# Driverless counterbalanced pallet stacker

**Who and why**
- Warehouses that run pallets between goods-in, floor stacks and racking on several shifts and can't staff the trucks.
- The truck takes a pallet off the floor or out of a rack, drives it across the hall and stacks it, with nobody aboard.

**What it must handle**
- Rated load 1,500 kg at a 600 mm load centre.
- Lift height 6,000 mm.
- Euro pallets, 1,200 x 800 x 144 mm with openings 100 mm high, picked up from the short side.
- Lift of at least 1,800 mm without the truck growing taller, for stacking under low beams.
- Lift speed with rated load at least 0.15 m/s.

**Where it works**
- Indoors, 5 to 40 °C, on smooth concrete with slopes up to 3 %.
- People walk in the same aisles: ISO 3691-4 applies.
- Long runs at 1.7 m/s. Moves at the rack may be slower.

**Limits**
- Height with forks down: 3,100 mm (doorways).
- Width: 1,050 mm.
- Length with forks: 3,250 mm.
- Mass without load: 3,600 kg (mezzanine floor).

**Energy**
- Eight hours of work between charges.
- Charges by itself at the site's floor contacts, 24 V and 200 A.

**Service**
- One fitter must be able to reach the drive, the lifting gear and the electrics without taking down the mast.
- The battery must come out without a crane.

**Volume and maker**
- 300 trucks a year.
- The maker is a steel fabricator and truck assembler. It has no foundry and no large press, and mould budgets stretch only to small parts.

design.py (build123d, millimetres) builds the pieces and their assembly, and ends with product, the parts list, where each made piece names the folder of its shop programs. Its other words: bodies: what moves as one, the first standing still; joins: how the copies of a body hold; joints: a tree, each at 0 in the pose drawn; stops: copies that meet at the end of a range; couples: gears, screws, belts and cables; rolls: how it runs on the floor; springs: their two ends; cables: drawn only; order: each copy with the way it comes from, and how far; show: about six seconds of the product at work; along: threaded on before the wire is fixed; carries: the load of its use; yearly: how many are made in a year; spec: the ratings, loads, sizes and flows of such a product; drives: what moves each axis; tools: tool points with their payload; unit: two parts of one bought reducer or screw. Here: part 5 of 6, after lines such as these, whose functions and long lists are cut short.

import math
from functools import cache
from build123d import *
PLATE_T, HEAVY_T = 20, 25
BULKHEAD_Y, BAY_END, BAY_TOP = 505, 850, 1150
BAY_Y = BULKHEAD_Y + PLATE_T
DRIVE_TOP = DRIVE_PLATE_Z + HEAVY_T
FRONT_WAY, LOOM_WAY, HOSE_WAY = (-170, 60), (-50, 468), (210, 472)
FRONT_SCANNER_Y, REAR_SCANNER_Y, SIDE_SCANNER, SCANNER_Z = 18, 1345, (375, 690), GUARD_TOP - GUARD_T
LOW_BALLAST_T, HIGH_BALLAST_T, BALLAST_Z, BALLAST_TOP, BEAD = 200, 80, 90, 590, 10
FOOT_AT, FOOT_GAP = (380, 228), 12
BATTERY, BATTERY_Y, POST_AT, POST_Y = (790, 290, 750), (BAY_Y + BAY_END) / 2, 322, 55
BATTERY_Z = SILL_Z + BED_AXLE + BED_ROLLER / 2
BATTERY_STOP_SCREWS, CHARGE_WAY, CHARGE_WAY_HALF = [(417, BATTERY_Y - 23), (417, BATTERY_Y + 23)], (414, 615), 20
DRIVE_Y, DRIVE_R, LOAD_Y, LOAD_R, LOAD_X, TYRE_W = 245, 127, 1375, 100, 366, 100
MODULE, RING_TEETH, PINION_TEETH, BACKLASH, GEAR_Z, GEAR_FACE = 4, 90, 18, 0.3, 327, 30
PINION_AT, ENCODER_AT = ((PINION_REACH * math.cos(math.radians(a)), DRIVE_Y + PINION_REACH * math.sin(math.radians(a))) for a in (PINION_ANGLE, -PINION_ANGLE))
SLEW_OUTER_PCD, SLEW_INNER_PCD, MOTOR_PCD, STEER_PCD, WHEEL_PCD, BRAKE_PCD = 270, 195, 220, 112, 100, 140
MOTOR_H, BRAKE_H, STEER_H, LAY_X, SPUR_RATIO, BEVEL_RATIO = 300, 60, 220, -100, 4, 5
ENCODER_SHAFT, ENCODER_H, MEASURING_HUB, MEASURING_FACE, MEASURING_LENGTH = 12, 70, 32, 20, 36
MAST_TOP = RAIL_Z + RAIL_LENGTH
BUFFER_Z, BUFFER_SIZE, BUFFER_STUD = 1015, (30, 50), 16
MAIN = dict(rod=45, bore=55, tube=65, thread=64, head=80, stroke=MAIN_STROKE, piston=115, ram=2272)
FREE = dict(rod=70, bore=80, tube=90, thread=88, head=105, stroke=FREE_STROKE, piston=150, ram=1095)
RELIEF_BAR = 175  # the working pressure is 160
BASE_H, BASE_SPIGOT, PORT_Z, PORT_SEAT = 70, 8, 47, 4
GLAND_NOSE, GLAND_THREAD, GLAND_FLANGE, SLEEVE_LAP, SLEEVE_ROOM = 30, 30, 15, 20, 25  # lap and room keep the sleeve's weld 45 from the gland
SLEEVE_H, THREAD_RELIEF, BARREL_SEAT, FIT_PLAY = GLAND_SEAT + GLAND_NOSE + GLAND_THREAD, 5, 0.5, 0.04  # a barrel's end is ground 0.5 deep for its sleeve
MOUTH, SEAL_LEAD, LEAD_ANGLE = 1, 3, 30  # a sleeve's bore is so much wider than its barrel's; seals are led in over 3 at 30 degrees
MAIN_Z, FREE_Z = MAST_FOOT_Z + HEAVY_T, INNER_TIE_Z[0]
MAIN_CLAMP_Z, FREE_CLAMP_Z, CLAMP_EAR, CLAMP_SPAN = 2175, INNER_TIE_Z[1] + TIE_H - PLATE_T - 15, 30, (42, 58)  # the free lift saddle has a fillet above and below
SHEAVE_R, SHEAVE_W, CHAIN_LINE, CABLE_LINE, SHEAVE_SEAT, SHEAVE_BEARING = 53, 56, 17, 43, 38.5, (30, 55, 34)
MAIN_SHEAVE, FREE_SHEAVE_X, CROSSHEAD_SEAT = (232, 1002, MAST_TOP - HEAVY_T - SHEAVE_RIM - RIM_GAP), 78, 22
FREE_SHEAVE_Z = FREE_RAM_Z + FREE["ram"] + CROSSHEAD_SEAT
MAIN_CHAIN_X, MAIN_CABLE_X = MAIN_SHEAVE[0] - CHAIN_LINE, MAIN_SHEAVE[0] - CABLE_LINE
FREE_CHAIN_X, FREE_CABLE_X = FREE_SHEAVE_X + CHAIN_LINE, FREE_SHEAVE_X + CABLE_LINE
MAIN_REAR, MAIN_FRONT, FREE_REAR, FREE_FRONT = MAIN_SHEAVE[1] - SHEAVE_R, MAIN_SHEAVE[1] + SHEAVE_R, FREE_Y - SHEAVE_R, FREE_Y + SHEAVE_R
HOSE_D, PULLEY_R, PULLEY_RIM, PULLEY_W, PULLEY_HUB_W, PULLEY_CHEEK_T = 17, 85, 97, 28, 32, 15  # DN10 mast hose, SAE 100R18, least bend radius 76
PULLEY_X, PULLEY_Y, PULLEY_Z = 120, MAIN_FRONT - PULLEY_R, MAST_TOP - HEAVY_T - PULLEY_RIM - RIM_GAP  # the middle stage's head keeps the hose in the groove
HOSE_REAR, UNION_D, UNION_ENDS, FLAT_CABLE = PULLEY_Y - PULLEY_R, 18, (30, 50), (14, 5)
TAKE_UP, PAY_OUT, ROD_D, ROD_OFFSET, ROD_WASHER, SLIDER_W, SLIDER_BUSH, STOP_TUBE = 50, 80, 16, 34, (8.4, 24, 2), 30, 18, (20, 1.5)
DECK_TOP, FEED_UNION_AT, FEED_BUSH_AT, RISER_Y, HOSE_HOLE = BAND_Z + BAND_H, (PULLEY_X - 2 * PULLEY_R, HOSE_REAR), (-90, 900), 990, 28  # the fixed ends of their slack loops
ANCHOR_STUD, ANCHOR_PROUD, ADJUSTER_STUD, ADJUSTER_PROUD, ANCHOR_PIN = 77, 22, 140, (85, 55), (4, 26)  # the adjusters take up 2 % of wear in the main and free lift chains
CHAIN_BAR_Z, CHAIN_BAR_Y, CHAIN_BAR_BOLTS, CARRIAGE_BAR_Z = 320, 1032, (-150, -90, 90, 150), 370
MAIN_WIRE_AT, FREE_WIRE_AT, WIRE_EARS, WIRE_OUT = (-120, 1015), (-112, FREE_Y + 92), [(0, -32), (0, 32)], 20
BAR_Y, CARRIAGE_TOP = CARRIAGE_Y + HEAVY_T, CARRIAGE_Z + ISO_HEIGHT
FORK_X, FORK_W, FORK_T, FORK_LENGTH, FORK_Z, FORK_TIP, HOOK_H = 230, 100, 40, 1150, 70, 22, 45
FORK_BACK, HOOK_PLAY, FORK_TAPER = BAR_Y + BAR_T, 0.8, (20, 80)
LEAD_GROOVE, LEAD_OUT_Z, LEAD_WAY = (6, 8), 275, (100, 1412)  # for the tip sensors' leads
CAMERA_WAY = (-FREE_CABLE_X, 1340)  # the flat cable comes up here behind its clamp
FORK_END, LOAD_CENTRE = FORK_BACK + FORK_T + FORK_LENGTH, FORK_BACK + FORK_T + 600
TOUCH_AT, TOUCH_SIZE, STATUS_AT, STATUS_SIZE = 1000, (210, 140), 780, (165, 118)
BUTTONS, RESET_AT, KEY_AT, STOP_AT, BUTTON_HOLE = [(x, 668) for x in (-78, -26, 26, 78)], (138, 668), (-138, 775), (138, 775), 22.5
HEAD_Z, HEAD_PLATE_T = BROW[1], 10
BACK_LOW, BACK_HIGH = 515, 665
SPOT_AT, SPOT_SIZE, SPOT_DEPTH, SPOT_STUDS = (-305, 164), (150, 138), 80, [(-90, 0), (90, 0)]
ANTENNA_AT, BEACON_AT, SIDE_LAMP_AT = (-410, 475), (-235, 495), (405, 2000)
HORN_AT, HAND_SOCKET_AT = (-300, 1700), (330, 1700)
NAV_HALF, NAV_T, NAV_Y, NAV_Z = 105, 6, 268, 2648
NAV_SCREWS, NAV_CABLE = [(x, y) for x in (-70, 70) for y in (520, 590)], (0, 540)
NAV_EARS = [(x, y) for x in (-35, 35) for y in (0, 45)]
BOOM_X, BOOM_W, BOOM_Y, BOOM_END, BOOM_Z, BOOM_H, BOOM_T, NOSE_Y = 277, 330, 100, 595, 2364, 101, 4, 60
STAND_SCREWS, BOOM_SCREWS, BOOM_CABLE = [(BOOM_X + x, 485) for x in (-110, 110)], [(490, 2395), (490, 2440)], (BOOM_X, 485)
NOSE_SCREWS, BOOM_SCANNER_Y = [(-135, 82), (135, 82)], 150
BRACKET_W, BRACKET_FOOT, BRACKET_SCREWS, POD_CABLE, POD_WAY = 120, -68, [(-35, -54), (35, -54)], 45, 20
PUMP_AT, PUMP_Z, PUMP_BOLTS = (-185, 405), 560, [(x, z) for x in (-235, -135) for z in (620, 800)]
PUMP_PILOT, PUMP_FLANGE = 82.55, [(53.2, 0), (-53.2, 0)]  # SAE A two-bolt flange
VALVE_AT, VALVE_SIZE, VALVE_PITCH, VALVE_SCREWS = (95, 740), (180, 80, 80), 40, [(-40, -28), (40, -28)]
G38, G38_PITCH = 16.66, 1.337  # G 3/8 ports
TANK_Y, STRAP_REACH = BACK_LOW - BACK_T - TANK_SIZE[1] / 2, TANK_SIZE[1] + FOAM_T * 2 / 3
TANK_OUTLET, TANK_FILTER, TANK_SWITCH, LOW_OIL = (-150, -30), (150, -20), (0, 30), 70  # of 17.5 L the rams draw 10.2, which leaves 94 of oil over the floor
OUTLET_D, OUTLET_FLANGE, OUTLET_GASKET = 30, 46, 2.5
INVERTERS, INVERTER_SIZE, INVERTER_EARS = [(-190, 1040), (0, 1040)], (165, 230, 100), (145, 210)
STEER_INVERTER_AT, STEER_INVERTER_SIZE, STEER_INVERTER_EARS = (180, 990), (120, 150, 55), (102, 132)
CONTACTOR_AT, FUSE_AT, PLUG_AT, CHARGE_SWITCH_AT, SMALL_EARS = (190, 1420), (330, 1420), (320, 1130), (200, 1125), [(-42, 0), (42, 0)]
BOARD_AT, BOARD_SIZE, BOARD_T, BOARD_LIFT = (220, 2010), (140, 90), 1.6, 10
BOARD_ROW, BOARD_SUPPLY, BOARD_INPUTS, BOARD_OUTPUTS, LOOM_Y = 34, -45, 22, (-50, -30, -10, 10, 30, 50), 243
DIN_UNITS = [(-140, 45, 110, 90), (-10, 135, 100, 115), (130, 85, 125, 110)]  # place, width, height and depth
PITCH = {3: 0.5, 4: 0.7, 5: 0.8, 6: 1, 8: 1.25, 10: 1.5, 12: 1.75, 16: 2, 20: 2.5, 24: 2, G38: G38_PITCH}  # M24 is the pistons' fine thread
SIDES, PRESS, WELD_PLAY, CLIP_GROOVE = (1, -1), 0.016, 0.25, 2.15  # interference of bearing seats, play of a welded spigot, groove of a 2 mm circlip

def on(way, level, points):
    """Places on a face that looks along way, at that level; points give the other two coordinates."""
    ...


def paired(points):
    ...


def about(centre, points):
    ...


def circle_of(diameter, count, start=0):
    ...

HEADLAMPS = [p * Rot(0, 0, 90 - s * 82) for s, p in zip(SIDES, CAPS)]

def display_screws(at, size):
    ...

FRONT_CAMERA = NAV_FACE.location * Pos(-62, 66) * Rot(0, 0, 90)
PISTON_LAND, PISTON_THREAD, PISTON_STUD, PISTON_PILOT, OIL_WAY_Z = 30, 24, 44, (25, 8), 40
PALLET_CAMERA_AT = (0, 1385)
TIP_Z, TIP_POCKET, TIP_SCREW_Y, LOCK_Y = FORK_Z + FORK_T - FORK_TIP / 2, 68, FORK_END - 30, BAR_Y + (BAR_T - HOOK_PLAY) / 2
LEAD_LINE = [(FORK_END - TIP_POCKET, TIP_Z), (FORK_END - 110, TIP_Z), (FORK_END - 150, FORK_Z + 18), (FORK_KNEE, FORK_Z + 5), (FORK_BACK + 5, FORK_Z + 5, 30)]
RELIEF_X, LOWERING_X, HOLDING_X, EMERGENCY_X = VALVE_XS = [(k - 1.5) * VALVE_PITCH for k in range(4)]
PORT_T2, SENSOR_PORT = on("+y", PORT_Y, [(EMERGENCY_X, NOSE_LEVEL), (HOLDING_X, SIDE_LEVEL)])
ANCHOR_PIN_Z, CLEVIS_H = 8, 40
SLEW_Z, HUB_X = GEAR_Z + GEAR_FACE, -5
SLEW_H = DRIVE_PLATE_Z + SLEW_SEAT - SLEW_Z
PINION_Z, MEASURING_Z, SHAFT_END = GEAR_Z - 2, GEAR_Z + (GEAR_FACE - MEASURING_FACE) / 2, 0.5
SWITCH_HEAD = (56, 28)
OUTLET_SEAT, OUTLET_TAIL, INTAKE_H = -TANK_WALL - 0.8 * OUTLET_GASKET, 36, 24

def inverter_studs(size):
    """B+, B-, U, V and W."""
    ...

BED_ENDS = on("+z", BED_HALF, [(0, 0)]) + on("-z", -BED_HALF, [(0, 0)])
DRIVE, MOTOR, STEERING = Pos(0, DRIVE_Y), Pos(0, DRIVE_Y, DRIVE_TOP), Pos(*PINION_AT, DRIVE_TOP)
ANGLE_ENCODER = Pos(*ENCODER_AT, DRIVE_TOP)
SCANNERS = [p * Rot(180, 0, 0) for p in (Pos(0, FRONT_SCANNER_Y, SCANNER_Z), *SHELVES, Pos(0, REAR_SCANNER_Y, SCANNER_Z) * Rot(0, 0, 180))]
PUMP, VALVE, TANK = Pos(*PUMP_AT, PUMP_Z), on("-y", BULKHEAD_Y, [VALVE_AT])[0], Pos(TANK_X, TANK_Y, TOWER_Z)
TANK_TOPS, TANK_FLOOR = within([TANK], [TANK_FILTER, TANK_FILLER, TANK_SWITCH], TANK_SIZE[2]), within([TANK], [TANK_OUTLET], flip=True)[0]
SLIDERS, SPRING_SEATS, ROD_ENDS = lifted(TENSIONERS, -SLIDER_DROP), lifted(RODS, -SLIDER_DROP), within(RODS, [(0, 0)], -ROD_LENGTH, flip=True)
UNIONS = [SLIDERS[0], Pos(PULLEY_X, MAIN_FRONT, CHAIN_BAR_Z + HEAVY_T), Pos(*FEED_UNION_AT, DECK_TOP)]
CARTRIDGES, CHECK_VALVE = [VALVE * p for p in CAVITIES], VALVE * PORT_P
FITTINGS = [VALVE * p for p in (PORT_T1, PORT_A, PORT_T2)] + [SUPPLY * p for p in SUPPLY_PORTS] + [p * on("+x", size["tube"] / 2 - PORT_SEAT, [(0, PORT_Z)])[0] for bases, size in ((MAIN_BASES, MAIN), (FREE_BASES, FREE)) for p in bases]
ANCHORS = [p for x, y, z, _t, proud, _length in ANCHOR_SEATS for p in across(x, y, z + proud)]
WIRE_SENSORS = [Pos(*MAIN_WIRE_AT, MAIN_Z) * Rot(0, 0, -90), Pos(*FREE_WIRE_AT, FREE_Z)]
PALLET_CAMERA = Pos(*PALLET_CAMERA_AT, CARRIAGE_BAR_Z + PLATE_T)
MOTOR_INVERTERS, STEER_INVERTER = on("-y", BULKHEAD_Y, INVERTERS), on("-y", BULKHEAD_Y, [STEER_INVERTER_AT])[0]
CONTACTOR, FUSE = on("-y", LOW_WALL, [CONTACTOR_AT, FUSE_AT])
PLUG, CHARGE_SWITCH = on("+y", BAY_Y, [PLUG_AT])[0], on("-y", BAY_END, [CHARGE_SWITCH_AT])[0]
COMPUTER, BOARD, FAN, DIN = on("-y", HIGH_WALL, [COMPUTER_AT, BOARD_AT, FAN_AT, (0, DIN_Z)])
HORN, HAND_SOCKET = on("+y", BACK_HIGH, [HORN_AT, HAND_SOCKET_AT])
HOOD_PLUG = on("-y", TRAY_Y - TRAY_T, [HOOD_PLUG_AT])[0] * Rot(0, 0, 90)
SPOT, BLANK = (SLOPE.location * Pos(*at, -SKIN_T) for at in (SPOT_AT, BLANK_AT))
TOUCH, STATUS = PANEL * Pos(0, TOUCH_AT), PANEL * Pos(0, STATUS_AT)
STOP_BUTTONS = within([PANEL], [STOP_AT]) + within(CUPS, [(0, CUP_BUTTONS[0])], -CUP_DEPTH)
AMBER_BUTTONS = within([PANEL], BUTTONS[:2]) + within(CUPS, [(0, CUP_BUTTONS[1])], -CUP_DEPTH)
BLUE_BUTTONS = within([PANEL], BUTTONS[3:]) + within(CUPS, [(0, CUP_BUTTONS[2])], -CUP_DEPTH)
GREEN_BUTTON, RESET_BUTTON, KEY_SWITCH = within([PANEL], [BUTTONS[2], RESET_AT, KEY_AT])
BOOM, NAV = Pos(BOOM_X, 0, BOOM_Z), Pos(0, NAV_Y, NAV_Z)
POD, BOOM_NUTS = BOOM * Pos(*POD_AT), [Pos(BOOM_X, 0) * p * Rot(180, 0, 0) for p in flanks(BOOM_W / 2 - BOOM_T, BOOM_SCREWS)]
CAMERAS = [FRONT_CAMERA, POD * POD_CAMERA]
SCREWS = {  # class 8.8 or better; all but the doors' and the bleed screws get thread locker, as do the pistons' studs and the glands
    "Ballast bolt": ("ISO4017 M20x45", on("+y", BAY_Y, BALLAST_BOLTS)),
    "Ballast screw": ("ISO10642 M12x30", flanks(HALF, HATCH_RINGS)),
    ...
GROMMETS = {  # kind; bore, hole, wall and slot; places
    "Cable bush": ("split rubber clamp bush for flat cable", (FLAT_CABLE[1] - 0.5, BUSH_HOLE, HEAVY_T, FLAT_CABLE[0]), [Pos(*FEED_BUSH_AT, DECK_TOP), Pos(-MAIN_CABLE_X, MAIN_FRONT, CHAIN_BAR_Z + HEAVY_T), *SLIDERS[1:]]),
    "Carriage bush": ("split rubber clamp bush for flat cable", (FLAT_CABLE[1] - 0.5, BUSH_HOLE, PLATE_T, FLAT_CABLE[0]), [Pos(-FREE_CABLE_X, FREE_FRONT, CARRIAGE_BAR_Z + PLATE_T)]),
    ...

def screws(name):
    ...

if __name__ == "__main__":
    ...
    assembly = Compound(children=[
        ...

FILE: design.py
        *screws("Pulley screw"),  # Pulley screw
        *screws("Clamp screw"),  # Clamp screw
        *screws("Chain bar screw"),  # Chain bar screw
        *screws("Stop screw"),  # Stop screw
        *screws("Supply screw"),  # Supply screw
        *screws("Sensor screw"),  # Sensor screw
        *screws("Camera screw"),  # Camera screw
        *screws("End bar screw"),  # End bar screw
        *screws("Tip screw"),  # Tip screw
        *screws("Tower screw"),  # Tower screw
        *screws("Strap screw"),  # Strap screw
        *screws("Switchgear screw"),  # Switchgear screw
        *screws("Horn screw"),  # Horn screw
        *screws("Tray screw"),  # Tray screw
        *screws("Hood plug screw"),  # Hood plug screw
        *screws("Computer screw"),  # Computer screw
        *screws("Rail screw"),  # Rail screw
        *screws("Fan screw"),  # Fan screw
        *screws("Board screw"),  # Board screw
        *screws("Side lamp screw"),  # Side lamp screw
        *screws("Cup screw"),  # Cup screw
        *screws("Skin screw"),  # Skin screw
        *screws("Spot screw"),  # Spot screw
        *screws("Head screw"),  # Head screw
        *screws("Stand screw"),  # Stand screw
        *screws("Boom screw"),  # Boom screw
        *screws("Boom scanner screw"),  # Boom scanner screw
        *screws("Bracket screw"),  # Bracket screw
        *screws("Pod screw"),  # Pod screw
        *screws("Nav foot screw"),  # Nav foot screw
        *screws("Nav screw"),  # Nav screw
        *screws("Display screw"),  # Display screw
        *screws("Panel screw"),  # Panel screw
        *screws("Hood screw"),  # Hood screw
    ])


# ---------------------------------------------------------------- chains, hoses and cables
# Hose ends and clips, cable lugs, plugs and ties are not drawn
_ = None
SLIDER_BODIES = ("hose tensioner", "main cable tensioner", "free lift cable tensioner")
RED, WIRE, HOSE, DATA, CHAIN = "red rubber", "black rubber", "#202020 rubber", "#3c7a3c rubber", "blackened steel"


def at(place, x=0, y=0, z=0):
    return tuple((place * Pos(x, y, z)).position)


def route(d, finish, *steps):
    """A run through corners (x, y, z), each rounded to 3.3 d or to a fourth number; _ keeps a coordinate, and a name is the body that carries what follows."""
    body, stations, through = "chassis", [], []
    for step in steps:
        if isinstance(step, str):
            body = step
        else:
            spot = Vector(*(tuple(stations[-1][1])[k] if v is None else v for k, v in enumerate(step[:3])))
            stations.append((body, spot, step[3] if len(step) > 3 else 3.3 * d))
    ways = [(b[1] - a[1]).normalized() for a, b in zip(stations, stations[1:])]
    for (body, spot, radius), before, after in zip(stations, [ways[0], *ways], [*ways, ways[-1]]):
        reach = radius * math.tan(math.radians(before.get_angle(after)) / 2)
        for point, way in ((spot - before * reach, before), (spot + after * reach, after)):
            if not through or math.dist(point, through[-1][1]) > 0.5:
                through.append([body, list(point), list(way)])
    return {"d": d, "finish": finish, "through": through}


def over_main(x):
    return ["chassis", (x, MAIN_REAR, DECK_TOP + 140), "middle stage", (_, _, MAIN_SHEAVE[2] + SHEAVE_R, SHEAVE_R), (_, MAIN_FRONT, _, SHEAVE_R), "inner stage", (_, _, CHAIN_BAR_Z + HEAVY_T + ANCHOR_PROUD + CLEVIS_H)]


def over_free(x):
    return ["inner stage", (x, FREE_REAR, FREE_CLAMP_Z + PLATE_T + 110), "free lift ram", (_, _, FREE_SHEAVE_Z + SHEAVE_R, SHEAVE_R), (_, FREE_FRONT, _, SHEAVE_R), "carriage", (_, _, CARRIAGE_BAR_Z + PLATE_T + ANCHOR_PROUD + CLEVIS_H)]


def slack_loop(k, radius):
    """A loop that hangs under tensioner k, and the way up into its slider."""
    x, y, low = at(SLIDERS[k], z=-HEAVY_T - PAY_OUT - 2 * radius)
    return [(_, _, low, radius), SLIDER_BODIES[k], (x, y, _, radius), at(SLIDERS[k], z=-UNION_ENDS[1])]


def studs(place, size):
    return [at(place, x, y, size[2]) for x, y in inverter_studs(size)]


def socket(place, size, x):
    return at(place, x, 0, size[2] - 6)


def din_terminal(x, row):
    """A terminal in the upper (1) or lower (-1) row of the rail unit that stands at x."""
    centre, width, high, deep = next(unit for unit in DIN_UNITS if abs(x - unit[0]) < unit[1] / 2)
    return at(DIN, x, row * (high / 2 - 12), deep + 8)


def board_terminal(x, row=1):
    return at(BOARD, x, row * BOARD_ROW, BOARD_LIFT + BOARD_T + 7)


def jumper(a, b, y, d=5, finish=WIRE):
    """A lead between two terminals that face the hood, led along the plane at y."""
    return route(d, finish, a, (_, y, _), (b[0], _, b[2]), b)


def behind(place, x=0):
    """The last two corners of a lead to a panel button."""
    return [at(place, x, 0, -68), at(place, x, 0, -45)]


def daisy(*buttons):
    return [route(4, WIRE, *behind(a, 4)[::-1], *behind(b, -4)) for a, b in zip(buttons, buttons[1:])]


def downward(x):
    """From a lower terminal forward to the loom that runs down the tray."""
    return [din_terminal(x, -1), (_, LOOM_Y, _)]


def into_plug(x):
    """The last two corners of a lead that comes down to the hood's plug."""
    return [at(HOOD_PLUG, 200, -x, 18), at(HOOD_PLUG, 35, -x, 18)]


def service_loop(x, low):
    """From the hood's plug down in a loop, which lets the hood be lifted off before it is unplugged."""
    return [at(HOOD_PLUG, -35, -x, 18), (_, _, low)]


def through_floor(dx, dy):
    """On down through the drive plate, and back through the bulkhead."""
    return [(_, _, 900 + 2 * dy), (LOOM_WAY[0] + 5 + dx, 385 + dy, _), (_, _, 620), (LOOM_WAY[0] + dx, LOOM_WAY[1] + dy, 460), (_, _, 170 + dy), (_, 590, _)]


PUMP_STUDS, TRACTION_STUDS = (studs(p, INVERTER_SIZE) for p in MOTOR_INVERTERS)
STEER_STUDS = studs(STEER_INVERTER, STEER_INVERTER_SIZE)
PUMP_SOCKET, TRACTION_SOCKET = ([socket(p, INVERTER_SIZE, x) for x in row] for p, row in zip(MOTOR_INVERTERS, ((-15, -5, 5, 15), (-16, -8, 0, 8, 16))))
STEER_SOCKET = [socket(STEER_INVERTER, STEER_INVERTER_SIZE, x) for x in (-15, 15)]
PLUG_PLUS, PLUG_MINUS = (at(PLUG, 0, s * 28, 46) for s in SIDES)
FUSE_OUT, FUSE_IN = (at(FUSE, 0, s * 46, 46) for s in SIDES)
CONTACTOR_IN, CONTACTOR_OUT = (at(CONTACTOR, 0, s * 31, 80) for s in SIDES)
CHARGE_OUT, CHARGE_IN = (at(CHARGE_SWITCH, 0, s * 31, 80) for s in SIDES)
POSTS = [(POST_AT, BATTERY_Y + s * POST_Y, BATTERY_Z + BATTERY[2]) for s in SIDES]
NIPPLES = [at(p, z=28) for p in (CHECK_VALVE, *FITTINGS)]  # valve block P, T1, A, T2; supply block right, left, front, top; the three cylinders
PORT_LEVEL = FREE_Z + PORT_Z

CHAINS = [  # leaf chains BL544, 66.7 kN, drawn as round strands
    *(route(15, CHAIN, at(ANCHORS[k], z=CLEVIS_H), *over_main(s * MAIN_CHAIN_X)) for k, s in enumerate(SIDES)),
    *(route(15, CHAIN, "inner stage", at(ANCHORS[4 + k], z=CLEVIS_H), *over_free(s * FREE_CHAIN_X)) for k, s in enumerate(SIDES)),
    route(1, "steel", at(WIRE_SENSORS[0], WIRE_OUT, 0, 55), "middle stage", (_, _, MAST_TOP - HEAVY_T)),  # draw wires
    route(1, "steel", "inner stage", at(WIRE_SENSORS[1], WIRE_OUT, 0, 55), "carriage", (_, _, CARRIAGE_BAR_Z)),
]
HOSES = [
    route(28, HOSE, at(TANK_FLOOR, z=OUTLET_TAIL), (_, _, 1040), (-265, 235, 840), (PUMP_AT[0], _, PUMP_Z - 55), at(PUMP, 0, -56, -55)),  # suction
    route(16, HOSE, at(PUMP, 44, 0, -55), (-80, _, _), (_, *NIPPLES[0][1:]), NIPPLES[0]),
    route(16, HOSE, NIPPLES[2], (284, _, _), (*HOSE_WAY, 450), (_, _, 170), (100, _, _), (_, 700, _), (0, 820, NIPPLES[6][2]), NIPPLES[6]),
    route(16, HOSE, NIPPLES[1], (-78, _, _), (_, _, 890), (101, 446, _), (_, _, 1515), at(TANK_TOPS[0], 32, 14, 23)),  # return of the relief and lowering valves
    route(12, HOSE, NIPPLES[3], (_, _, 835), (101, 474, 890), (_, _, 1600), at(TANK_TOPS[0], z=108), at(TANK_TOPS[0], z=45)),  # return of the emergency valve
    *(route(12, "zinc steel", NIPPLES[4 + k], (s * 110, _, _), (s * 175, _, NIPPLES[8][2]), NIPPLES[8 + k]) for k, s in enumerate(SIDES)),
    # to the free lift, 10 mm bore all the way: a 12 x 1 pipe, a loop of hose to the tensioner, the mast hose, and a pipe again
    route(12, "zinc steel", NIPPLES[7], (_, _, 300), (FEED_UNION_AT[0], RISER_Y, 600), (_, _, DECK_TOP + 95), (_, HOSE_REAR, _), at(UNIONS[2], z=UNION_ENDS[0])),
    route(HOSE_D, HOSE, at(UNIONS[2], z=-UNION_ENDS[1]), *slack_loop(0, PULLEY_R)),
    route(HOSE_D, HOSE, SLIDER_BODIES[0], at(UNIONS[0], z=UNION_ENDS[0]), "chassis", (_, _, DECK_TOP + 140), "middle stage", (_, _, PULLEY_Z + PULLEY_R, PULLEY_R), (_, MAIN_FRONT, _, PULLEY_R), "inner stage", at(UNIONS[1], z=UNION_ENDS[0])),
    route(12, "zinc steel", "inner stage", at(UNIONS[1], z=-UNION_ENDS[1]), (_, _, 242), (0, _, PORT_LEVEL), NIPPLES[10]),
]
POWER = [
    *(route(15, colour, post, (_, _, stud_at[2]), stud_at) for colour, post, stud_at in zip((RED, WIRE), POSTS, (PLUG_PLUS, PLUG_MINUS))),
    route(15, RED, at(PLUG, 8, 28, 44), (215, _, _), (_, 400, _), (FUSE_IN[0], _, FUSE_IN[2]), FUSE_IN),
    jumper(FUSE_OUT, CONTACTOR_IN, 375, 15, RED),
    route(15, RED, CONTACTOR_OUT, (_, 345, _), (_, _, TRACTION_STUDS[0][2]), (TRACTION_STUDS[0][0], _, _), TRACTION_STUDS[0]),
    route(15, WIRE, at(PLUG, 8, -28, 44), (128, _, _), (_, 413, TRACTION_STUDS[1][2]), (TRACTION_STUDS[1][0] + 9, _, _)),
    route(15, RED, (TRACTION_STUDS[0][0], 413, 1106), (_, _, 1160), (PUMP_STUDS[0][0], _, _), (_, _, 1106)),
    route(15, WIRE, TRACTION_STUDS[1], (_, 350, 1070), (PUMP_STUDS[1][0], _, _), PUMP_STUDS[1]),
    route(7, RED, at(CONTACTOR, -8, -31, 75), (STEER_STUDS[0][0], _, _), (_, 457, STEER_STUDS[0][2] + 6)),
    route(7, WIRE, (TRACTION_STUDS[1][0], 413, 1106), (_, _, 1135), (STEER_STUDS[1][0], 425, _), (_, 457, STEER_STUDS[1][2] + 6)),
    *(route(13, WIRE, spot, (k * 30, 128, _), (_, _, DRIVE_TOP + 270)) for k, spot in enumerate(TRACTION_STUDS[2:], -1)),
    *(route(13, WIRE, spot, (PUMP_AT[0] + k * 25, 303, _), (_, _, PUMP_Z + 280)) for k, spot in enumerate(PUMP_STUDS[2:], -1)),
    *(route(6, WIRE, spot, (_, 315, _), (PINION_AT[0] + k * 12, _, 600), (_, PINION_AT[1] - 46, _)) for k, spot in enumerate(STEER_STUDS[2:], -1)),
    route(15, WIRE, (260, 628, 190), (CHARGE_WAY[0], CHARGE_WAY[1] - 8, _), (_, _, PLUG_MINUS[2]), at(PLUG, -8, -28, 44)),  # from the charging collector
    route(15, RED, (260, 652, 190), (CHARGE_WAY[0], CHARGE_WAY[1] + 8, _), (_, _, CHARGE_IN[2]), (_, 810, _), (330, _, _), (CHARGE_IN[0] + 70, CHARGE_IN[1] + 1, _), at(CHARGE_SWITCH, 8, -31, 79)),
    route(15, RED, CHARGE_OUT, (_, 660, _), (235, 610, PLUG_PLUS[2]), at(PLUG, 6, 28, 46)),
    route(6, RED, at(FUSE, 8, 46, 41), (365, _, _), (_, _, 1640), (155, _, din_terminal(155, -1)[2]), din_terminal(155, -1)),
    route(6, WIRE, STEER_STUDS[1], (_, 380, _), (270, _, 1120), (_, 335, 1320), (_, _, 1560), (135, 440, din_terminal(135, -1)[2]), din_terminal(135, -1)),
    jumper(din_terminal(160, 1), board_terminal(BOARD_SUPPLY, -1), 515), jumper(din_terminal(100, 1), din_terminal(48, 1), 515),
    jumper(din_terminal(115, 1), din_terminal(-127, 1), 497), jumper(din_terminal(130, 1), at(COMPUTER, 80, -55, 70), 485),
]
SIGNALS = [
    # drives
    route(7, WIRE, *downward(0), (TRACTION_SOCKET[1][0], _, TRACTION_SOCKET[1][2]), TRACTION_SOCKET[1]),
    jumper(TRACTION_SOCKET[0], PUMP_SOCKET[3], 385, 6), jumper(TRACTION_SOCKET[4], STEER_SOCKET[0], 385, 6),
    route(5, WIRE, TRACTION_SOCKET[3], (_, 375, _), (20, 340, _), (_, _, DRIVE_TOP + MOTOR_H + 40), at(MOTOR, 20, 77, MOTOR_H + 40)),  # brake
    route(5, WIRE, TRACTION_SOCKET[2], (_, 340, _), (15, DRIVE_Y + 17, _), at(MOTOR, 15, 17, MOTOR_H + BRAKE_H + 32)),  # the encoder's pulses for the inverter
    route(6, WIRE, *downward(-17), at(MOTOR, -17, LOOM_Y - DRIVE_Y, MOTOR_H + BRAKE_H + 32)),  # and its safety channels
    route(6, WIRE, *downward(16), (_, _, 1150), (*ENCODER_AT, 800), at(ANGLE_ENCODER, z=ENCODER_H)),
    route(5, WIRE, STEER_SOCKET[1], (_, PINION_AT[1], _), (_, _, 900), (210, _, DRIVE_TOP + STEER_H + 15), at(STEERING, 29, 0, STEER_H + 15)),
    route(5, WIRE, PUMP_SOCKET[0], (_, 380, _), (_, _, PUMP_Z + 300)),
    *(route(5, WIRE, PUMP_SOCKET[3 - k], (_, 335 - 14 * k, 1018), (VALVE_AT[0] + VALVE_XS[k], _, _), (_, _, VALVE_AT[1]), at(CARTRIDGES[k], z=70)) for k in (1, 2)),
    route(5, WIRE, *downward(-27), (_, _, 1180), (_, LOOM_Y - 30, 1140), (_, _, 1100), (65, _, _), (_, _, 865), (_, 400, _), at(VALVE * SENSOR_PORT, z=70), at(VALVE * SENSOR_PORT, z=45)),  # load sensor
    route(5, WIRE, din_terminal(48, -1), (_, 415, _), (140, _, 1620), (_, _, CONTACTOR_AT[1] + 20), (_, 470, _), at(CONTACTOR, -31, 20, 41)),
    route(4, WIRE, din_terminal(-41, 1), (_, TANK_Y + TANK_SWITCH[1] + 16, _), at(TANK_TOPS[2], z=120), at(TANK_TOPS[2], z=SWITCH_HEAD[1])),  # oil level
    route(6, DATA, (POST_AT, BATTERY_Y, BATTERY_Z + BATTERY[2]), (_, _, 1075), (290, 650, PLUG_AT[1]), (300, 600, _), at(PLUG, 20, 0, 36)),  # BMS
    route(6, DATA, *downward(27), (_, _, 1165), (235, 290, _), (_, 470, PLUG_AT[1]), (_, BAY_Y + 18, _), at(PLUG, 32, 0, 18)),
    route(5, WIRE, *downward(8), (_, _, 1150), (140, 300, _), (_, 600, _), (_, BAY_END - 40, CHARGE_SWITCH_AT[1]), at(CHARGE_SWITCH, -31, 0, 40)),
    # floor scanners and mast
    route(7, WIRE, *downward(-72), (_, _, 1130), (*FRONT_WAY, 900), (_, _, 100), at(SCANNERS[0], -53, -15, 26)),
    *(route(7, WIRE, *downward(-56 + s * 6), *through_floor(s * 8, 8), (s * (SIDE_SCANNER[0] - 15), _, 100), (_, SIDE_SCANNER[1] - 53, _)) for s in SIDES),
    route(7, WIRE, (-400, SIDE_SCANNER[1] + 53, 100), (_, 815, _), (_, _, 165), (_, 1190, _), (_, _, 250), (_, REAR_SCANNER_Y, _), (-262, _, _), (_, _, 100), (-53, _, _)),  # from the left scanner over the wheel arm to the rear one
    route(5, WIRE, *downward(-38), (_, _, 1085), (-25, _, 1025), *through_floor(8, -8), (-70, 800, 195), (_, MAIN_WIRE_AT[1], 160), at(WIRE_SENSORS[0], 0, 25, 35)),
    # the flat cables are tied up the pipe and up the free lift's barrel, and hang from there in a loop under their tensioners
    route(FLAT_CABLE[1], DATA, *downward(-145), *through_floor(-8, -8), (_, 900, _), (_, _, 300), (FEED_UNION_AT[0] - 10, RISER_Y, 600), (_, _, DECK_TOP + 55, 40), (*FEED_BUSH_AT, _, 40), *slack_loop(1, 50),
          *over_main(-MAIN_CABLE_X), (_, _, PORT_LEVEL), (-FREE_CABLE_X, _, _), (_, 1105, _), at(WIRE_SENSORS[1], -12, -25, 20)),
    route(FLAT_CABLE[1], DATA, "inner stage", at(WIRE_SENSORS[1], 8, -25, 15), (-FREE_CABLE_X, FREE_REAR + 15, 300), (_, _, 420), (0, FREE_REAR + 4, 600), (_, _, 1130, 28), (-FREE_CABLE_X / 2, FREE_REAR, _, 28), *slack_loop(2, 28),
          *over_free(-FREE_CABLE_X), (_, _, CARRIAGE_BAR_Z - 18), (*CAMERA_WAY, _), (_, _, 415), (-80, PALLET_CAMERA_AT[1], _), at(PALLET_CAMERA, -45, 0, 25)),
    jumper(din_terminal(-127, -1), din_terminal(-62, 1), 495),  # the mast cable's CAN cores
    # the tip sensors' leads leave the forks' grooves in a loop, which lets the forks be moved by a notch, and are plugged into the camera
    *(route(4, WIRE, "carriage", (s * FORK_X, FORK_END - 65, TIP_Z), *((_, *p) for p in LEAD_LINE[1:]), (_, _, LEAD_OUT_Z - 25), (_, FORK_BACK - 30, LEAD_OUT_Z), (s * 190, 1430, 190),
            (s * LEAD_WAY[0], LEAD_WAY[1], _), (_, _, CARRIAGE_BAR_Z + PLATE_T + 60), at(PALLET_CAMERA, s * 45, 15, 60)) for s in SIDES),
    # computer, sensor head and panels
    jumper(at(COMPUTER, 60, -55, 70), din_terminal(-152, 1), 535, finish=DATA), jumper(at(COMPUTER, 80, -35, 70), din_terminal(-70, 1), 510), jumper(din_terminal(30, 1), board_terminal(BOARD_INPUTS, -1), 470, 7),
    route(6, DATA, din_terminal(-140, 1), (_, 455, _), (_, _, 2080), (*NAV_CABLE, 2200), (_, _, 2330), (_, NAV_Y + 30, 2570), (_, _, NAV_Z)),
    route(6, DATA, at(COMPUTER, 80, 55, 70), (_, NAV_CABLE[1], _), (NAV_CABLE[0] - 11, _, 2200), (_, _, 2325), at(FRONT_CAMERA, z=-70), at(FRONT_CAMERA)),
    route(6, DATA, at(COMPUTER, 80, 35, 70), (_, BOOM_CABLE[1], _), (BOOM_X - 7, _, 2190), (_, _, BOOM_Z + 30), (_, 260, _), at(BOOM, -7, BOOM_SCANNER_Y + 30, BOOM_T + 11)),
    route(6, DATA, at(COMPUTER, 80, 15, 70), (_, BOOM_CABLE[1], _), (BOOM_X + 7, _, 2170), (_, _, BOOM_Z + 45), at(POD, 0, POD_CABLE, 45), at(CAMERAS[1], z=-39), at(CAMERAS[1])),
    route(4, WIRE, at(COMPUTER, -80, 55, 70), (_, ANTENNA_AT[1] + 60, _), (*ANTENNA_AT, 2220), (_, _, HEAD_Z - 14)),
    route(7, DATA, at(COMPUTER, 40, -55, 70), (_, 420, _), (-185, 400, 1800), *into_plug(-28)),
    route(9, WIRE, din_terminal(38, -1), (_, 400, _), *into_plug(-10)),
    route(4, WIRE, din_terminal(110, -1), (_, 400, _), *into_plug(10)),  # the key switch works the converter's remote input
    route(7, DATA, *service_loop(-32, 1380), (0, 175, _), at(TOUCH, z=-75), at(TOUCH)),
    route(6, WIRE, *service_loop(-20, 1230), (0, 170, _), at(STATUS, z=-68), at(STATUS)),
    route(7, WIRE, *service_loop(-8, 1180), (KEY_AT[0], 175, _), *behind(KEY_SWITCH, -4)),
    route(6, WIRE, *service_loop(32, 1220), (STOP_AT[0], 170, _), *behind(STOP_BUTTONS[0])),
    *daisy(KEY_SWITCH, *AMBER_BUTTONS[:2], GREEN_BUTTON, BLUE_BUTTONS[0], RESET_BUTTON),
    *(lead for k, s in enumerate(SIDES) for lead in (
        route(6, WIRE, din_terminal(-10 + s * 22, 1), (_, 450, _), (s * 270, _, _), *behind(STOP_BUTTONS[1 + k])),
        route(5, WIRE, din_terminal(-10 + s * 8, 1), (_, 435, _), (s * 290, _, 1870), *behind(BLUE_BUTTONS[1 + k], -4)), *daisy(BLUE_BUTTONS[1 + k], AMBER_BUTTONS[2 + k]))),
    route(7, WIRE, din_terminal(-10, 1), (_, 405, _), (200, _, _), (HAND_SOCKET_AT[0], 480, HAND_SOCKET_AT[1]), at(HAND_SOCKET, z=-45)),
    route(4, WIRE, din_terminal(-50, 1), (_, 480, _), (HORN_AT[0], _, HORN_AT[1]), at(HORN)),
    # lamps and fan
    route(4, WIRE, board_terminal(BOARD_OUTPUTS[0]), (_, 600, _), (95, _, _), (_, 648, _), at(FAN, 60, -5, 13)),
    route(5, WIRE, board_terminal(BOARD_OUTPUTS[1]), (_, 570, _), (_, _, 2225), (-60, _, _), (*BEACON_AT, _), (_, _, HEAD_Z - 14)),
    route(5, WIRE, board_terminal(BOARD_OUTPUTS[2]), (_, 555, _), (_, _, 2160), (-150, _, _), at(SPOT, z=-SPOT_DEPTH - 70), at(SPOT, z=-SPOT_DEPTH)),
    route(5, WIRE, board_terminal(BOARD_OUTPUTS[3]), (_, 540, _), (_, _, 1905), (-SIDE_LAMP_AT[0], 560, _), (_, _, SIDE_LAMP_AT[1]), (_, BACK_HIGH, _)),
    jumper(board_terminal(BOARD_OUTPUTS[5]), (SIDE_LAMP_AT[0], BACK_HIGH, SIDE_LAMP_AT[1]), 600),
    route(4, WIRE, board_terminal(BOARD_OUTPUTS[4]), (_, 400, _), (_, _, 1800), *into_plug(28)),
    *(route(4, WIRE, *service_loop(12 + s * 6, 1000), (s * 300, 150, 1050), (_, 70, 800), at(p, z=-45), at(p)) for s, p in zip(SIDES, HEADLAMPS)),
]

# Supply rails
#   24 V battery, 620 Ah: 500 A plug, 355 A main fuse and contactor, 70 mm2 to the traction and pump inverters, 10 mm2 behind an 80 A fuse to the steering inverter.
#     The inverters share a peak of 400 A by CAN, which the slow fuse carries through a lift. The BMS reports to the safety controller through the plug's pilot contacts.
#   Charging, 200 A: collector, 70 mm2, charge contactor with its 250 A fuse, plug. The collector is dead until the safety controller pulls that contactor in (0.55 A).
#   24 V control, 20 A: 30 A control fuse, converter, 4 mm2; it feeds the computer, switch, safety controller and output board. The key switch turns the converter on and off.
# Drivers and inputs
#   Traction motor: traction inverter, 3 x 50 mm2, 380 A peak. Brake: that inverter's brake output, 2 x 1 mm2, 2.1 A.
#     The encoder's quadrature output, 1,024 pulses a turn: that inverter's socket, 4 screened cores; by it the inverter creeps, and holds on a slope before the brake lifts.
#   Steering motor: steering inverter, 3 x 6 mm2, 25 A, 70 A peak. Its two-channel angle sensor: that inverter's socket, 8 cores.
#   Pump motor: pump inverter, 3 x 50 mm2, 400 A peak. Its speed sensor, and the holding and lowering valves (0.9 A each): that inverter's socket.
#   Traction encoder's safety output, angle encoder on the ring gear, load sensor, main height sensor, front and side safety scanners, three stop buttons and the hand control's socket:
#     two-channel inputs of the safety controller, one lead each. The rear scanner is fed by the left one and reports through it. Oil level switch: a plain input, which stops the pump. Horn: its output, 0.8 A.
#   The safety controller drops the contactor's coil (0.55 A) and the inverters' enable, which runs with CAN from socket to socket:
#     a stop cuts the torque, lets the brake fall in and shuts the lowering and holding valves.
#   It trips over 1.7 m/s hood first, over 0.3 m/s forks first or with the forks above their travel height of 300, on a load above the rating for its height, and when the pressure falls as a chain goes slack.
#   Lit buttons: safety controller, one multicore lead to each panel, looped from button to button. All that the hood carries passes the hood's plug.
#   Free lift height sensor, pallet camera and fork tip sensors: 24 V, safety CAN and Ethernet by the flat mast cable, over the second groove of the left sheaves.
#   Navigation and boom scanners, obstacle cameras, displays and antenna: switch and computer, with their 24 V in the same lead.
#   Fan, beacon, floor spot, side lamps and headlamps: six low-side outputs of the output board, 0.5 A at most, 2 x 0.75 mm2.
CABLES = CHAINS + HOSES + POWER + SIGNALS


# ---------------------------------------------------------------- the product
def n(name, first=1, last=None):
    """Names of copies: n("Pin", 3) is Pin-3, n("Pin", 1, 4) are Pin-1 to Pin-4, n(a screw) are all of that screw."""
    if name in SCREWS and first == 1 and last is None:
        last = len(SCREWS[name][1])
    return [f"{name}-{k}" for k in range(first, (last or first) + 1)]


def ones(*names):
    return [f"{name}-1" for name in names]


def twos(*names):
    return [f"{name}-{k}" for name in names for k in (1, 2)]


def made(material, finish, *names, **more):
    return {name: {"folder": name.lower().replace(" ", "_").replace("-", "_"), "material": material, "finish": finish, **more} for name in names}


def bought(name, grams=None, finish=None, **more):
    return {"bought": name, **({"grams": grams} if grams else {}), **({"finish": finish} if finish else {}), **more}


def threads(places, d, depth, pitch=None, male=False):
    return [{"male": male, "d": d, "pitch": pitch or PITCH[d], "from": list(p.position), "to": list((p * Pos(0, 0, -depth)).position)} for p in places]


def stud(d, top, length, pitch=None):
    return threads([Pos(0, 0, top)], d, length, pitch, male=True)


def way_of(place):
    return list(Plane(place).z_dir)


def put(names, way=None, travel=60, **more):
    return {"put": names, **({"from": list(way), "travel": travel} if way else {}), **more}


def group(name, *steps):
    return {"group": name, "steps": [s for step in steps for s in (step if isinstance(step, list) else [step])]}


def drive_in(name, first=1, last=None, then=None):
    """Steps that drive screws, each along its own axis; then is the rest of their way out of a bay."""
    kind, places = SCREWS[name]
    steps = {}
    for copy in n(name, first, last):
        way = tuple(round(v, 4) for v in way_of(places[int(copy.rpartition("-")[2]) - 1]))
        steps.setdefault(way, []).append(copy)
    travel = int(kind.rpartition("x")[2]) + 2
    return [put(names, path=[[v * (travel + 5) for v in way], then]) if then else put(names, way, travel) for way, names in steps.items()]


def along(name, places, first=1, travel=60, sign=1, also=()):
    """Steps that bring copies in along their own axes."""
    return [put([f"{piece}-{first + k}" for piece in (name, *also)], [sign * v for v in way_of(p)], travel) for k, p in enumerate(places)]


def push_in(name, first=1, last=None):
    _kind, size, places = GROMMETS[name]
    return along(name, places[first - 1:last], first, size[2] + 5)


def both_sides(right, left, travel=60, sign=1):
    return [put(right, (sign, 0, 0), travel), put(left, (-sign, 0, 0), travel)]


def sides(name, travel=60, sign=1, first=1):
    return both_sides([f"{name}-{first}"], [f"{name}-{first + 1}"], travel, sign)


def joined(how, first, *others):
    return [[first, other, how] for other in others]


TOP, BELOW, FRONT, BEHIND = (0, 0, 1), (0, 0, -1), (0, -1, 0), (0, 1, 0)
GREY, DARK, YELLOW, BLACK = "#a3a2a0 paint", "#3a3a3b paint", "#f5b800 paint", "#1c1c1e plastic"
S355, S235, C45 = "structural steel S355", "mild steel S235", "steel C45"
HANDS = ("Right", "Left")
WHEEL_DRIVE = "wheel drive gearbox 20:1, spur and spiral bevel stage in oil, 650 Nm, 22 kN wheel load"
TRACTION_MOTOR = "three-phase induction motor 24 V 3.2 kW, 380 A peak, 2560 rpm"
STEERING_MOTOR = "steering gear motor 24 V 400 W 40:1 with two-channel angle sensor"
ANGLE_UNIT = "absolute multi-turn angle encoder, two channels, 24 V 2 W"
PULLEY_UNIT = "polyamide hose pulley 194 x 28 for DN10 hose, with its sealed ball bearing and M12 hub"
SLEWING = "four-point slewing bearing 160 x 300 x 46 with centring diameters, sealed"
GUIDE_ROLLER, WHEEL_BALLS, SHEAVE_ROLLERS = "mast roller bearing 55 x 143.6 x 26, sealed", "ball bearing 6208-2RS", "full-complement sheave roller bearing SL04 5006-PP, 30 x 55 x 34"
NAV_SCANNER, BEACON_LAMP = "navigation laser scanner 360 deg with red status ring, 24 V 10 W", "amber LED beacon 24 V 6 W"
TOUCH_UNIT, STATUS_UNIT = "touch display 7 inch 24 V 8 W", "status display 5 inch CAN 24 V 4 W"
BUTTON_THREAD, CARTRIDGE_THREAD = stud(22, 0, 16, 1), stud(20, 0, 13, 1.5)

PIECES = {
    **made(S355, GREY, "Bulkhead", "Drive plate", "Battery floor", "Rear wall", "Mast bed", "Mast stay", "Right side frame", "Left side frame", "Wheel wall", "Wheel cheek", "Wheel roof", "Toe guard", "Scanner shelf", "Rear shelf", "Tower lug"),
    **made(S355, GREY, "Right outer rail", "Left outer rail", "Right stage rail", "Left stage rail", "Mast foot", "Mast band", "Anchor plate", "Mast gusset", "Mast head", "Mast pad", "Main saddle"),
    **made(S355, GREY, "Middle tie", "Middle head", "Sheave cheek", "Stop cheek", "Pulley cheek", "Chain keeper", "Inner foot tie", "Inner tie", "Cylinder seat", "Seat gusset", "Free lift saddle", "Chain bar", "Carriage stop", "Main clamp", "Free lift clamp", "End bar"),
    **made(S355, "#55554f paint", "Roller plate", "Carriage bar", "Carriage plate", "Upper fork bar", "Lower fork bar"),
    **made(S355, "steel", "Roller stub"),
    **made(S355, DARK, "Main base", "Main barrel", "Free lift base", "Free lift barrel"),
    **made(S235, GREY, "Skirt", "Battery lid", "Side hatch", "Right arm cover", "Left arm cover", "Battery stop", "Tower base", "Tower post", "Tower back", "Panel rib", "Head plate", "Tower side"),
    **made(S235, GREY, "Skirt lug", "Battery guide", "Scanner shoe", "Loom tray", "Hood hook"),
    **made(S235, GREY, "Nav foot", "Nav side", "Nav shelf", "Boom stand", "Boom floor", "Boom cover", "Boom end"),
    **made(S235, "#6b6b6a paint", "Head cover", "Blanking plate", "Scanner guard"),
    **made(S235, DARK, "High ballast", "Nav front", "Camera bracket"),
    **{k: v for hand, s in zip(HANDS, SIDES) for k, v in made(S235, DARK, f"{hand} low ballast", threads=threads(on("-z", BALLAST_Z, [(s * FOOT_AT[0], FOOT_AT[1])]), 20, 45)).items()},
    **made(S235, YELLOW, "Right door", "Left door"),
    **made(S235, "zinc steel", "Tank strap", "Wheel spacer", "Distance tube", "Short spacer", "Long spacer", "Supply block", "Roller bar", "Hose slider", "Cable slider", "Stop tube"),
    **made("stainless steel 303", "stainless steel", "Guide rod"),
    **made("spring steel", "blackened steel", "Tensioner spring"),
    **made(C45, "blackened steel", "Wheel pin", "Sheave pin", "Ring gear", "Sheave", "Crosshead"),
    **made(C45, "chrome", "Main ram", "Free lift ram", threads=threads(on("-z", PISTON_PILOT[1] + 2, [(0, 0)]), PISTON_THREAD, PISTON_STUD + 2 - PISTON_PILOT[1])),
    **made("case-hardening steel 16MnCr5", "steel", "Steering pinion"),
    **made("acetal (POM)", "white plastic", "Measuring pinion"),
    **{k: v for name, size in (("Main", MAIN), ("Free lift", FREE)) for k, v in {
        **made(C45, "steel", f"{name} piston", threads=stud(PISTON_THREAD, size["piston"] + PISTON_STUD, PISTON_STUD - PISTON_PILOT[1] - 6)),
        **made(S355, DARK, f"{name} sleeve", threads=threads([Pos(0, 0, SLEEVE_H)], size["thread"], GLAND_THREAD - THREAD_RELIEF, 2)),
        **made("ductile iron", "cast iron", f"{name} gland", threads=stud(size["thread"], GLAND_NOSE + GLAND_THREAD - 6, GLAND_THREAD - 9, 2)),
        f"{name} O-ring": bought(f"ORING {size['bore'] + MOUTH - 4}x2.5", material="rubber NBR"),
        f"{name} rod guide": bought(f"split PTFE guide ring 9.7 x 1.5 for rod {size['rod']}", 6, "brown plastic", material="PTFE", flexible=True),
        f"{name} piston guide": bought(f"split PTFE guide ring 9.7 x 1.5 for bore {size['bore']}", 7, "brown plastic", material="PTFE", flexible=True),
        f"{name} rod seal": bought(f"polyurethane rod seal {size['rod']} x {size['rod'] + 8} x 5.7", 5, "blue plastic", material="TPU"),
        f"{name} wiper": bought(f"wiper ring {size['rod']} x {size['rod'] + 8} x 4.7", 5, "black rubber", material="rubber NBR")}.items()},
    **made("phosphor bronze", "bronze", "Side pad", "Top pad"),
    **made("aluminium 6061-T6", "aluminium", "Valve block"),
    **made("HDPE", "#e8e4d4 plastic", "Oil tank"),
    **made("ABS", "#f5b800 plastic", "Hood"),
    **made("ABS", "#242426 plastic", "Control panel"),
    **made("ABS", "#5c5c5e plastic", "Right lamp corner", "Left lamp corner"),
    **made("ABS", BLACK, "Spot housing", "Button cup"),
    **made("ABS", "#5f8c7c plastic", "Boom nose"),
    **made("ABS", "#b4b4b4 plastic", "Camera pod"),
    **made("FR4", "green", "Output board"),
    **{name: bought(kind) for name, (kind, _) in SCREWS.items()},
    "Nose screw": bought("TAPPING 3.9x16"),
    "Screw sleeve": bought("flanged steel spacer sleeve 6.6 x 9 x 12.5", 4, "zinc steel", material="steel"),
    "Mast washer": bought("ISO7089 M20"),
    "Mast shim": bought("shim ring 22 x 50, 1 mm as drawn and picked to fill the gap", 12, "steel", material="steel"),
    "Ram washer": bought("ISO7089 M12"),
    "Foot nut": bought("ISO4032 M20"),
    "Anchor nut": bought("ISO4032 M16"),
    "Stud nut": bought("ISO4032 M4"),
    "Cover stud": bought("STUD M4x12", finish="#6b6b6a paint"),
    "Boom nut": bought("CLINCH M6"),
    "Door pin": bought("STUD M8x16", finish=YELLOW),
    "Mast dowel": bought("ISO2338 16x40"),
    "Battery roller": bought("steel conveyor roller 30 x 230, 12 mm spindle tapped M8, 160 kg", 520, "zinc steel", material="steel", threads=threads(BED_ENDS, 8, 18)),
    "Pinion washer": bought("large washer ISO 7093 10.5 x 30 x 2.5", 12, "zinc steel", material="steel"),
    "Skirt washer": bought("heavy hardened washer DIN 6340 10.5 x 28 x 4, made to bridge slots", 17, "blackened steel", material="steel"),
    "Rod washer": bought("large washer ISO 7093 8.4 x 24 x 2", 6, "zinc steel", material="steel"),
    "Skirt shim": bought("shim pack 10.5 x 28, 4 mm as drawn and picked to fill the gap", 17, "zinc steel", material="steel"),
    "Slider bush": bought("wrapped PTFE-lined plain bush 16 x 18 x 25", 10, "bronze", material="phosphor bronze"),
    "Bleed seal": bought("bonded sealing washer M6, 6.7 x 11 x 1", 0.5, "zinc steel", material="steel"),
    "Pad shim": bought("shim ring DIN 988 28 x 40, 0.5 mm as drawn and picked to set the play", 3, "steel", material="steel"),
    "Keeper spacer": bought("spacer sleeve 8.4 x 16 x 40", 45, "zinc steel", material="steel"),
    "Anchor pin": bought("spring pin ISO 8752 4 x 26", 2, "blackened steel", material="spring steel"),
    "Pinion pin": bought("spring pin ISO 8752 4 x 32", 2, "blackened steel", material="spring steel"),
    "Button nut": bought("lock nut M22x1 for panel units", 4, BLACK, threads=threads([Pos(0, 0, 6)], 22, 6, 1)),
    "Mast buffer": bought("rubber buffer 30 x 50 with M8 stud", 45, "#8c8c8a rubber", material="rubber NR", threads=stud(8, 0, BUFFER_STUD)),
    "Anti-tip foot": bought("levelling foot M20, 104 across", 1400, "#555555 paint", material="steel", threads=stud(20, 113, 73)),
    "Load wheel": bought("steel load wheel 200 x 100 with cast-on PU tyre, 2400 kg", 9500, "#3a3524 plastic", material="steel"),
    "Drive wheel": bought("iron drive wheel 254 x 100 with cast-on PU tyre, 2250 kg", 12000, "#3a3524 plastic", material="cast iron"),
    "Wheel bearing inner": bought(WHEEL_BALLS, 150, "steel", material="bearing steel 100Cr6"),
    "Wheel bearing outer": bought(WHEEL_BALLS, 220, "steel", material="bearing steel 100Cr6"),
    "Guide roller inner": bought(GUIDE_ROLLER, 800, "steel", material="bearing steel 100Cr6"),
    "Guide roller": bought(GUIDE_ROLLER, 1950, "steel", material="bearing steel 100Cr6"),
    "Sheave bearing inner": bought(SHEAVE_ROLLERS, 150, "steel", material="bearing steel 100Cr6"),
    "Sheave bearing outer": bought(SHEAVE_ROLLERS, 200, "steel", material="bearing steel 100Cr6"),
    "Roller circlip": bought("circlip DIN 471 55x2", 11, "blackened steel", material="spring steel", flexible=True),
    "Sheave circlip": bought("circlip DIN 471 30x1.5", 3, "blackened steel", material="spring steel", flexible=True),
    "Bore circlip": bought("circlip DIN 472 55x2", 8, "blackened steel", material="spring steel", flexible=True),
    "Chain anchor": bought("leaf chain anchor M16 for BL544", 220, "zinc steel", material="steel", threads=stud(16, 0, ANCHOR_STUD)),
    "Chain adjuster": bought("long leaf chain anchor M16 x 140 for BL544", 320, "zinc steel", material="steel", threads=stud(16, 0, ADJUSTER_STUD)),
    "Hose pulley": bought(PULLEY_UNIT, 750, BLACK, material="PA6"),
    "Pulley hub": bought(PULLEY_UNIT, 320, "steel", material="steel", threads=threads([Pos(0, 0, PULLEY_HUB_W / 2)], 12, PULLEY_HUB_W)),
    "Hose union": bought("long bulkhead union M18x1.5, 24 degree cone for 12 mm pipe", 130, "zinc steel", material="steel", threads=stud(UNION_D, 0, UNION_ENDS[1], 1.5)),
    "Union nut": bought("bulkhead lock nut M18x1.5", 12, "zinc steel", material="steel", threads=threads([Pos(0, 0, 6)], UNION_D, 6, 1.5)),
    "Fork": bought("forged sensor fork arm to ISO 2330, 40 x 100 x 1150, class 2 hooks, drop 270, 1000 kg at 600 mm", 55800, "#b4b4b2 paint", material="alloy steel 42CrMo4",
                   threads=threads(on("+z", CARRIAGE_TOP + HOOK_H, [(0, LOCK_Y)]), 20, 26) + threads(on("+z", FORK_Z + FORK_T, [(0, TIP_SCREW_Y)]), 4, FORK_TIP / 2 - 6)),
    "Lock pin": bought("sprung index plunger M20", 180, BLACK, threads=stud(20, 0, 22)),
    "Gearbox": bought(WHEEL_DRIVE, 26000, DARK, material="cast iron", threads=threads(on("+z", GEAR_Z, circle_of(SLEW_INNER_PCD, 6, 30)), 10, 18)),
    "Gearbox input": bought(WHEEL_DRIVE, 550, "steel", material="steel"),
    "Lay shaft": bought(WHEEL_DRIVE, 3500, "steel", material="steel"),
    "Wheel hub": bought(WHEEL_DRIVE, 6700, "steel", material="steel", threads=threads(on("+z", HUB_X, circle_of(WHEEL_PCD, 5)), 12, 17)),
    "Slewing inner": bought(SLEWING, 6200, "steel", material="steel"),
    "Slewing outer": bought(SLEWING, 8600, "steel", material="steel", threads=threads(on("+z", SLEW_H, circle_of(SLEW_OUTER_PCD, 8, 22.5)), 10, 24)),
    "Traction motor": bought(TRACTION_MOTOR, 8000, "aluminium", material="aluminium", threads=threads(on("+z", MOTOR_H, circle_of(BRAKE_PCD, 3, 90)), 6, 15)),
    "Traction stator": bought(TRACTION_MOTOR, 17000, "copper"),
    "Motor bearing": bought(TRACTION_MOTOR, 200, "steel"),
    "Traction rotor": bought(TRACTION_MOTOR, 12000, "steel", material="steel"),
    "Brake": bought("spring-applied brake 24 V 50 W, 45 Nm, set to 32 Nm, with hand release", 6500, "blackened steel", material="steel", threads=threads(on("+z", BRAKE_H, paired([(38, 0)])), 4, 10)),
    "Encoder": bought("two-channel safety encoder 24 V, hollow shaft, with a second, isolated quadrature output for the inverter", 250, BLACK),
    "Steering motor": bought(STEERING_MOTOR, 6500, DARK, material="aluminium"),
    "Steering sensor": bought(STEERING_MOTOR, 200, BLACK),
    "Steering shaft": bought(STEERING_MOTOR, 850, "steel", material="steel", threads=threads(on("-z", SHAFT_END, [(0, 0)]), 10, 22)),
    "Angle encoder": bought(ANGLE_UNIT, 900, "aluminium", material="aluminium"),
    "Encoder shaft": bought(ANGLE_UNIT, 200, "steel", material="steel"),
    "Pump motor": bought("three-phase pump motor 24 V 6 kW with speed sensor", 34000, "aluminium", material="aluminium", threads=threads(on("+y", BULKHEAD_Y - PUMP_AT[1], about((-PUMP_AT[0], -PUMP_Z), PUMP_BOLTS)), 10, 20) + threads(on("-z", 0, PUMP_FLANGE), 10, 22)),
    "Gear pump": bought("gear pump 8 cm3, 22 L/min, 250 bar, SAE A flange", 3000, "aluminium", material="aluminium"),
    "Relief valve": bought(f"relief cartridge M20x1.5, {RELIEF_BAR} bar", 150, "zinc steel", threads=CARTRIDGE_THREAD),
    "Holding valve": bought("seated solenoid holding cartridge M20x1.5, normally shut, free flow to the cylinders, 24 V 20 W", 380, BLACK, threads=CARTRIDGE_THREAD),
    "Lowering valve": bought("seated proportional lowering cartridge M20x1.5, pressure-compensated, 40 L/min, 24 V 20 W", 420, BLACK, threads=CARTRIDGE_THREAD),
    "Emergency valve": bought("seated hand lowering cartridge M20x1.5 with 2 mm orifice", 170, "red plastic", threads=CARTRIDGE_THREAD),
    "Mouth O-ring": bought("ORING 20x2", material="rubber NBR"),
    "Nose O-ring": bought("ORING 9.6x1.5", material="rubber NBR"),
    "Check valve": bought("check valve in a stud fitting G3/8 with captive seal, 24 degree cone, 0.5 bar", 80, "zinc steel", material="steel", threads=stud(G38, 0, 11)),
    "Fitting": bought("stud fitting G3/8 with captive seal, 24 degree cone; with hose-burst insert at the cylinders", 70, "zinc steel", material="steel", threads=stud(G38, 0, 11)),
    "Load sensor": bought("two-channel safety pressure sensor 250 bar 24 V, G3/8 with captive seal", 90, "steel", material="steel", threads=stud(G38, 0, 11)),
    "Return filter": bought("push-in return filter 25 micron with bypass, 45 L/min", 400, BLACK),
    "Filler breather": bought("push-in filler breather 10 micron", 90, BLACK),
    "Level switch": bought("push-in float level switch 24 V", 110, BLACK),
    "Suction strainer": bought("low bulkhead suction strainer M30x1.5 with side intake and 19 mm hose tail", 220, "zinc steel", material="steel", threads=stud(OUTLET_D, 12, 15, 1.5)),
    "Outlet gasket": bought("oil-proof flat gasket 30 x 46 x 2.5", 3, "black rubber", material="rubber NBR"),
    "Outlet nut": bought("bulkhead lock nut M30x1.5", 45, "zinc steel", material="steel", threads=threads([Pos(0, 0, 8)], OUTLET_D, 8, 1.5)),
    "Edge trim": bought("rubber edge trim for 20 mm plate", 45, "black rubber", material="rubber NBR"),
    **{name: bought(f"{kind} {bore} x {hole} x {wall}", 2 if wall < 5 else 15, "black rubber", material="rubber NBR") for name, (kind, (bore, hole, wall, *_slot), _places) in GROMMETS.items()},
    "Foam strip": bought("self-adhesive foam strip 400 x 38 x 6", 12, "black rubber", material="foam"),
    "Battery": bought("lithium iron phosphate traction battery 24 V 620 Ah in a weighted steel tray with pulling eyes, with BMS, thermistors, cut-off and 500 A fuse", 450000, "#2a2a2c paint", material="steel"),
    "Battery plug": bought("battery connector EN 1175, 500 A with pilot contacts", 700, BLACK),
    "Main fuse": bought("fuse holder with 355 A slow main fuse and 30 A control fuse", 350, BLACK),
    "Contactor": bought("main contactor 24 V 400 A, 13 W coil, with an 80 A terminal fuse for the steering", 900, BLACK),
    "Charge contactor": bought("charge contactor 24 V 250 A, 13 W coil, with a 250 A terminal fuse", 900, BLACK),
    "Traction inverter": bought("traction inverter 24 V 400 A with encoder input, brake output and safe torque off, CAN", 4100, BLACK),
    "Pump inverter": bought("pump inverter 24 V 400 A with two valve outputs, CAN", 4100, BLACK),
    "Steering inverter": bought("steering inverter 24 V 70 A, CAN", 1000, BLACK),
    "Charging collector": bought("sprung charging collector, two poles, 24 V 200 A", 3500, BLACK),
    "Computer": bought("navigation computer 24 V 35 W with Wi-Fi", 2200, "aluminium"),
    "Mounting rail": bought("mounting rail EN 60715 35 x 7.5", 150, "zinc steel", material="steel"),
    "Network switch": bought("Ethernet switch 24 V 6 W for 35 mm rail", 350, "grey plastic"),
    "Safety controller": bought("safety controller 24 V 10 W for 35 mm rail", 700, "yellow plastic"),
    "Converter": bought("isolated converter 24 V to 24 V 480 W with remote on and off, for 35 mm rail", 1300, "aluminium"),
    "End clamp": bought("screw-down end clamp for 35 mm rail", 12, "grey plastic"),
    "Fan": bought("fan 120 mm 24 V 4 W", 160, BLACK),
    "Board spacer": bought("hexagon spacer M3x10, male and female", 2, "brass", material="brass", threads=stud(3, 0, 5) + threads([Pos(0, 0, BOARD_LIFT)], 3, 7)),
    "Safety scanner": bought("safety laser scanner 275 deg 24 V 4 W with a safe link to a second scanner", 670, BLACK),
    "Navigation scanner": bought(NAV_SCANNER, 650, "#3a3438 plastic", threads=threads(on("-z", 0, NAV_EARS), 5, 10)),
    "Navigation head": bought(NAV_SCANNER, 200, "#e8202c plastic"),
    "Boom scanner": bought("obstacle laser scanner 24 V 4 W", 160, BLACK, threads=threads(on("-z", 0, paired([(10, 0)])), 4, 8)),
    "Obstacle camera": bought("3D obstacle camera 24 V 6 W", 300, BLACK),
    "Pallet camera": bought("3D pallet camera 24 V 8 W with two sensor inputs", 700, BLACK),
    "Tip sensor": bought("photoelectric fork tip sensor 12 mm 24 V", 20, "red plastic"),
    "Height sensor": bought("draw-wire height sensor 5 m 24 V, two channels with wire-break detection, safety CAN", 350, "aluminium"),
    "Antenna": bought("Wi-Fi rod antenna with ground plate, M10 stud", 110, BLACK, threads=stud(10, 0, 14)),
    "Beacon base": bought(BEACON_LAMP, 160, BLACK, threads=stud(10, 0, 14)),
    "Beacon dome": bought(BEACON_LAMP, 80, "#ffb400 plastic"),
    "Side lamp": bought("amber LED indicator lamp 24 V 3 W", 150, "#f07c14 plastic", threads=threads(on("-z", 0, [(0, -55), (0, 55)]), 4, 9)),
    "Headlamp": bought("white LED light strip 24 V 3 W", 25, "#ffffff plastic"),
    "Floor spot": bought("LED floor spot in a swivel yoke, 24 V 10 W", 450, "#303034 plastic", threads=threads(on("-z", 0, paired([(30, 0)])), 4, 9)),
    "Touch display": bought(TOUCH_UNIT, 600, BLACK, threads=threads(on("-z", 0, display_screws(0, TOUCH_SIZE)), 4, 9)),
    "Touch screen": bought(TOUCH_UNIT, 90, "#1f7f7c plastic"),
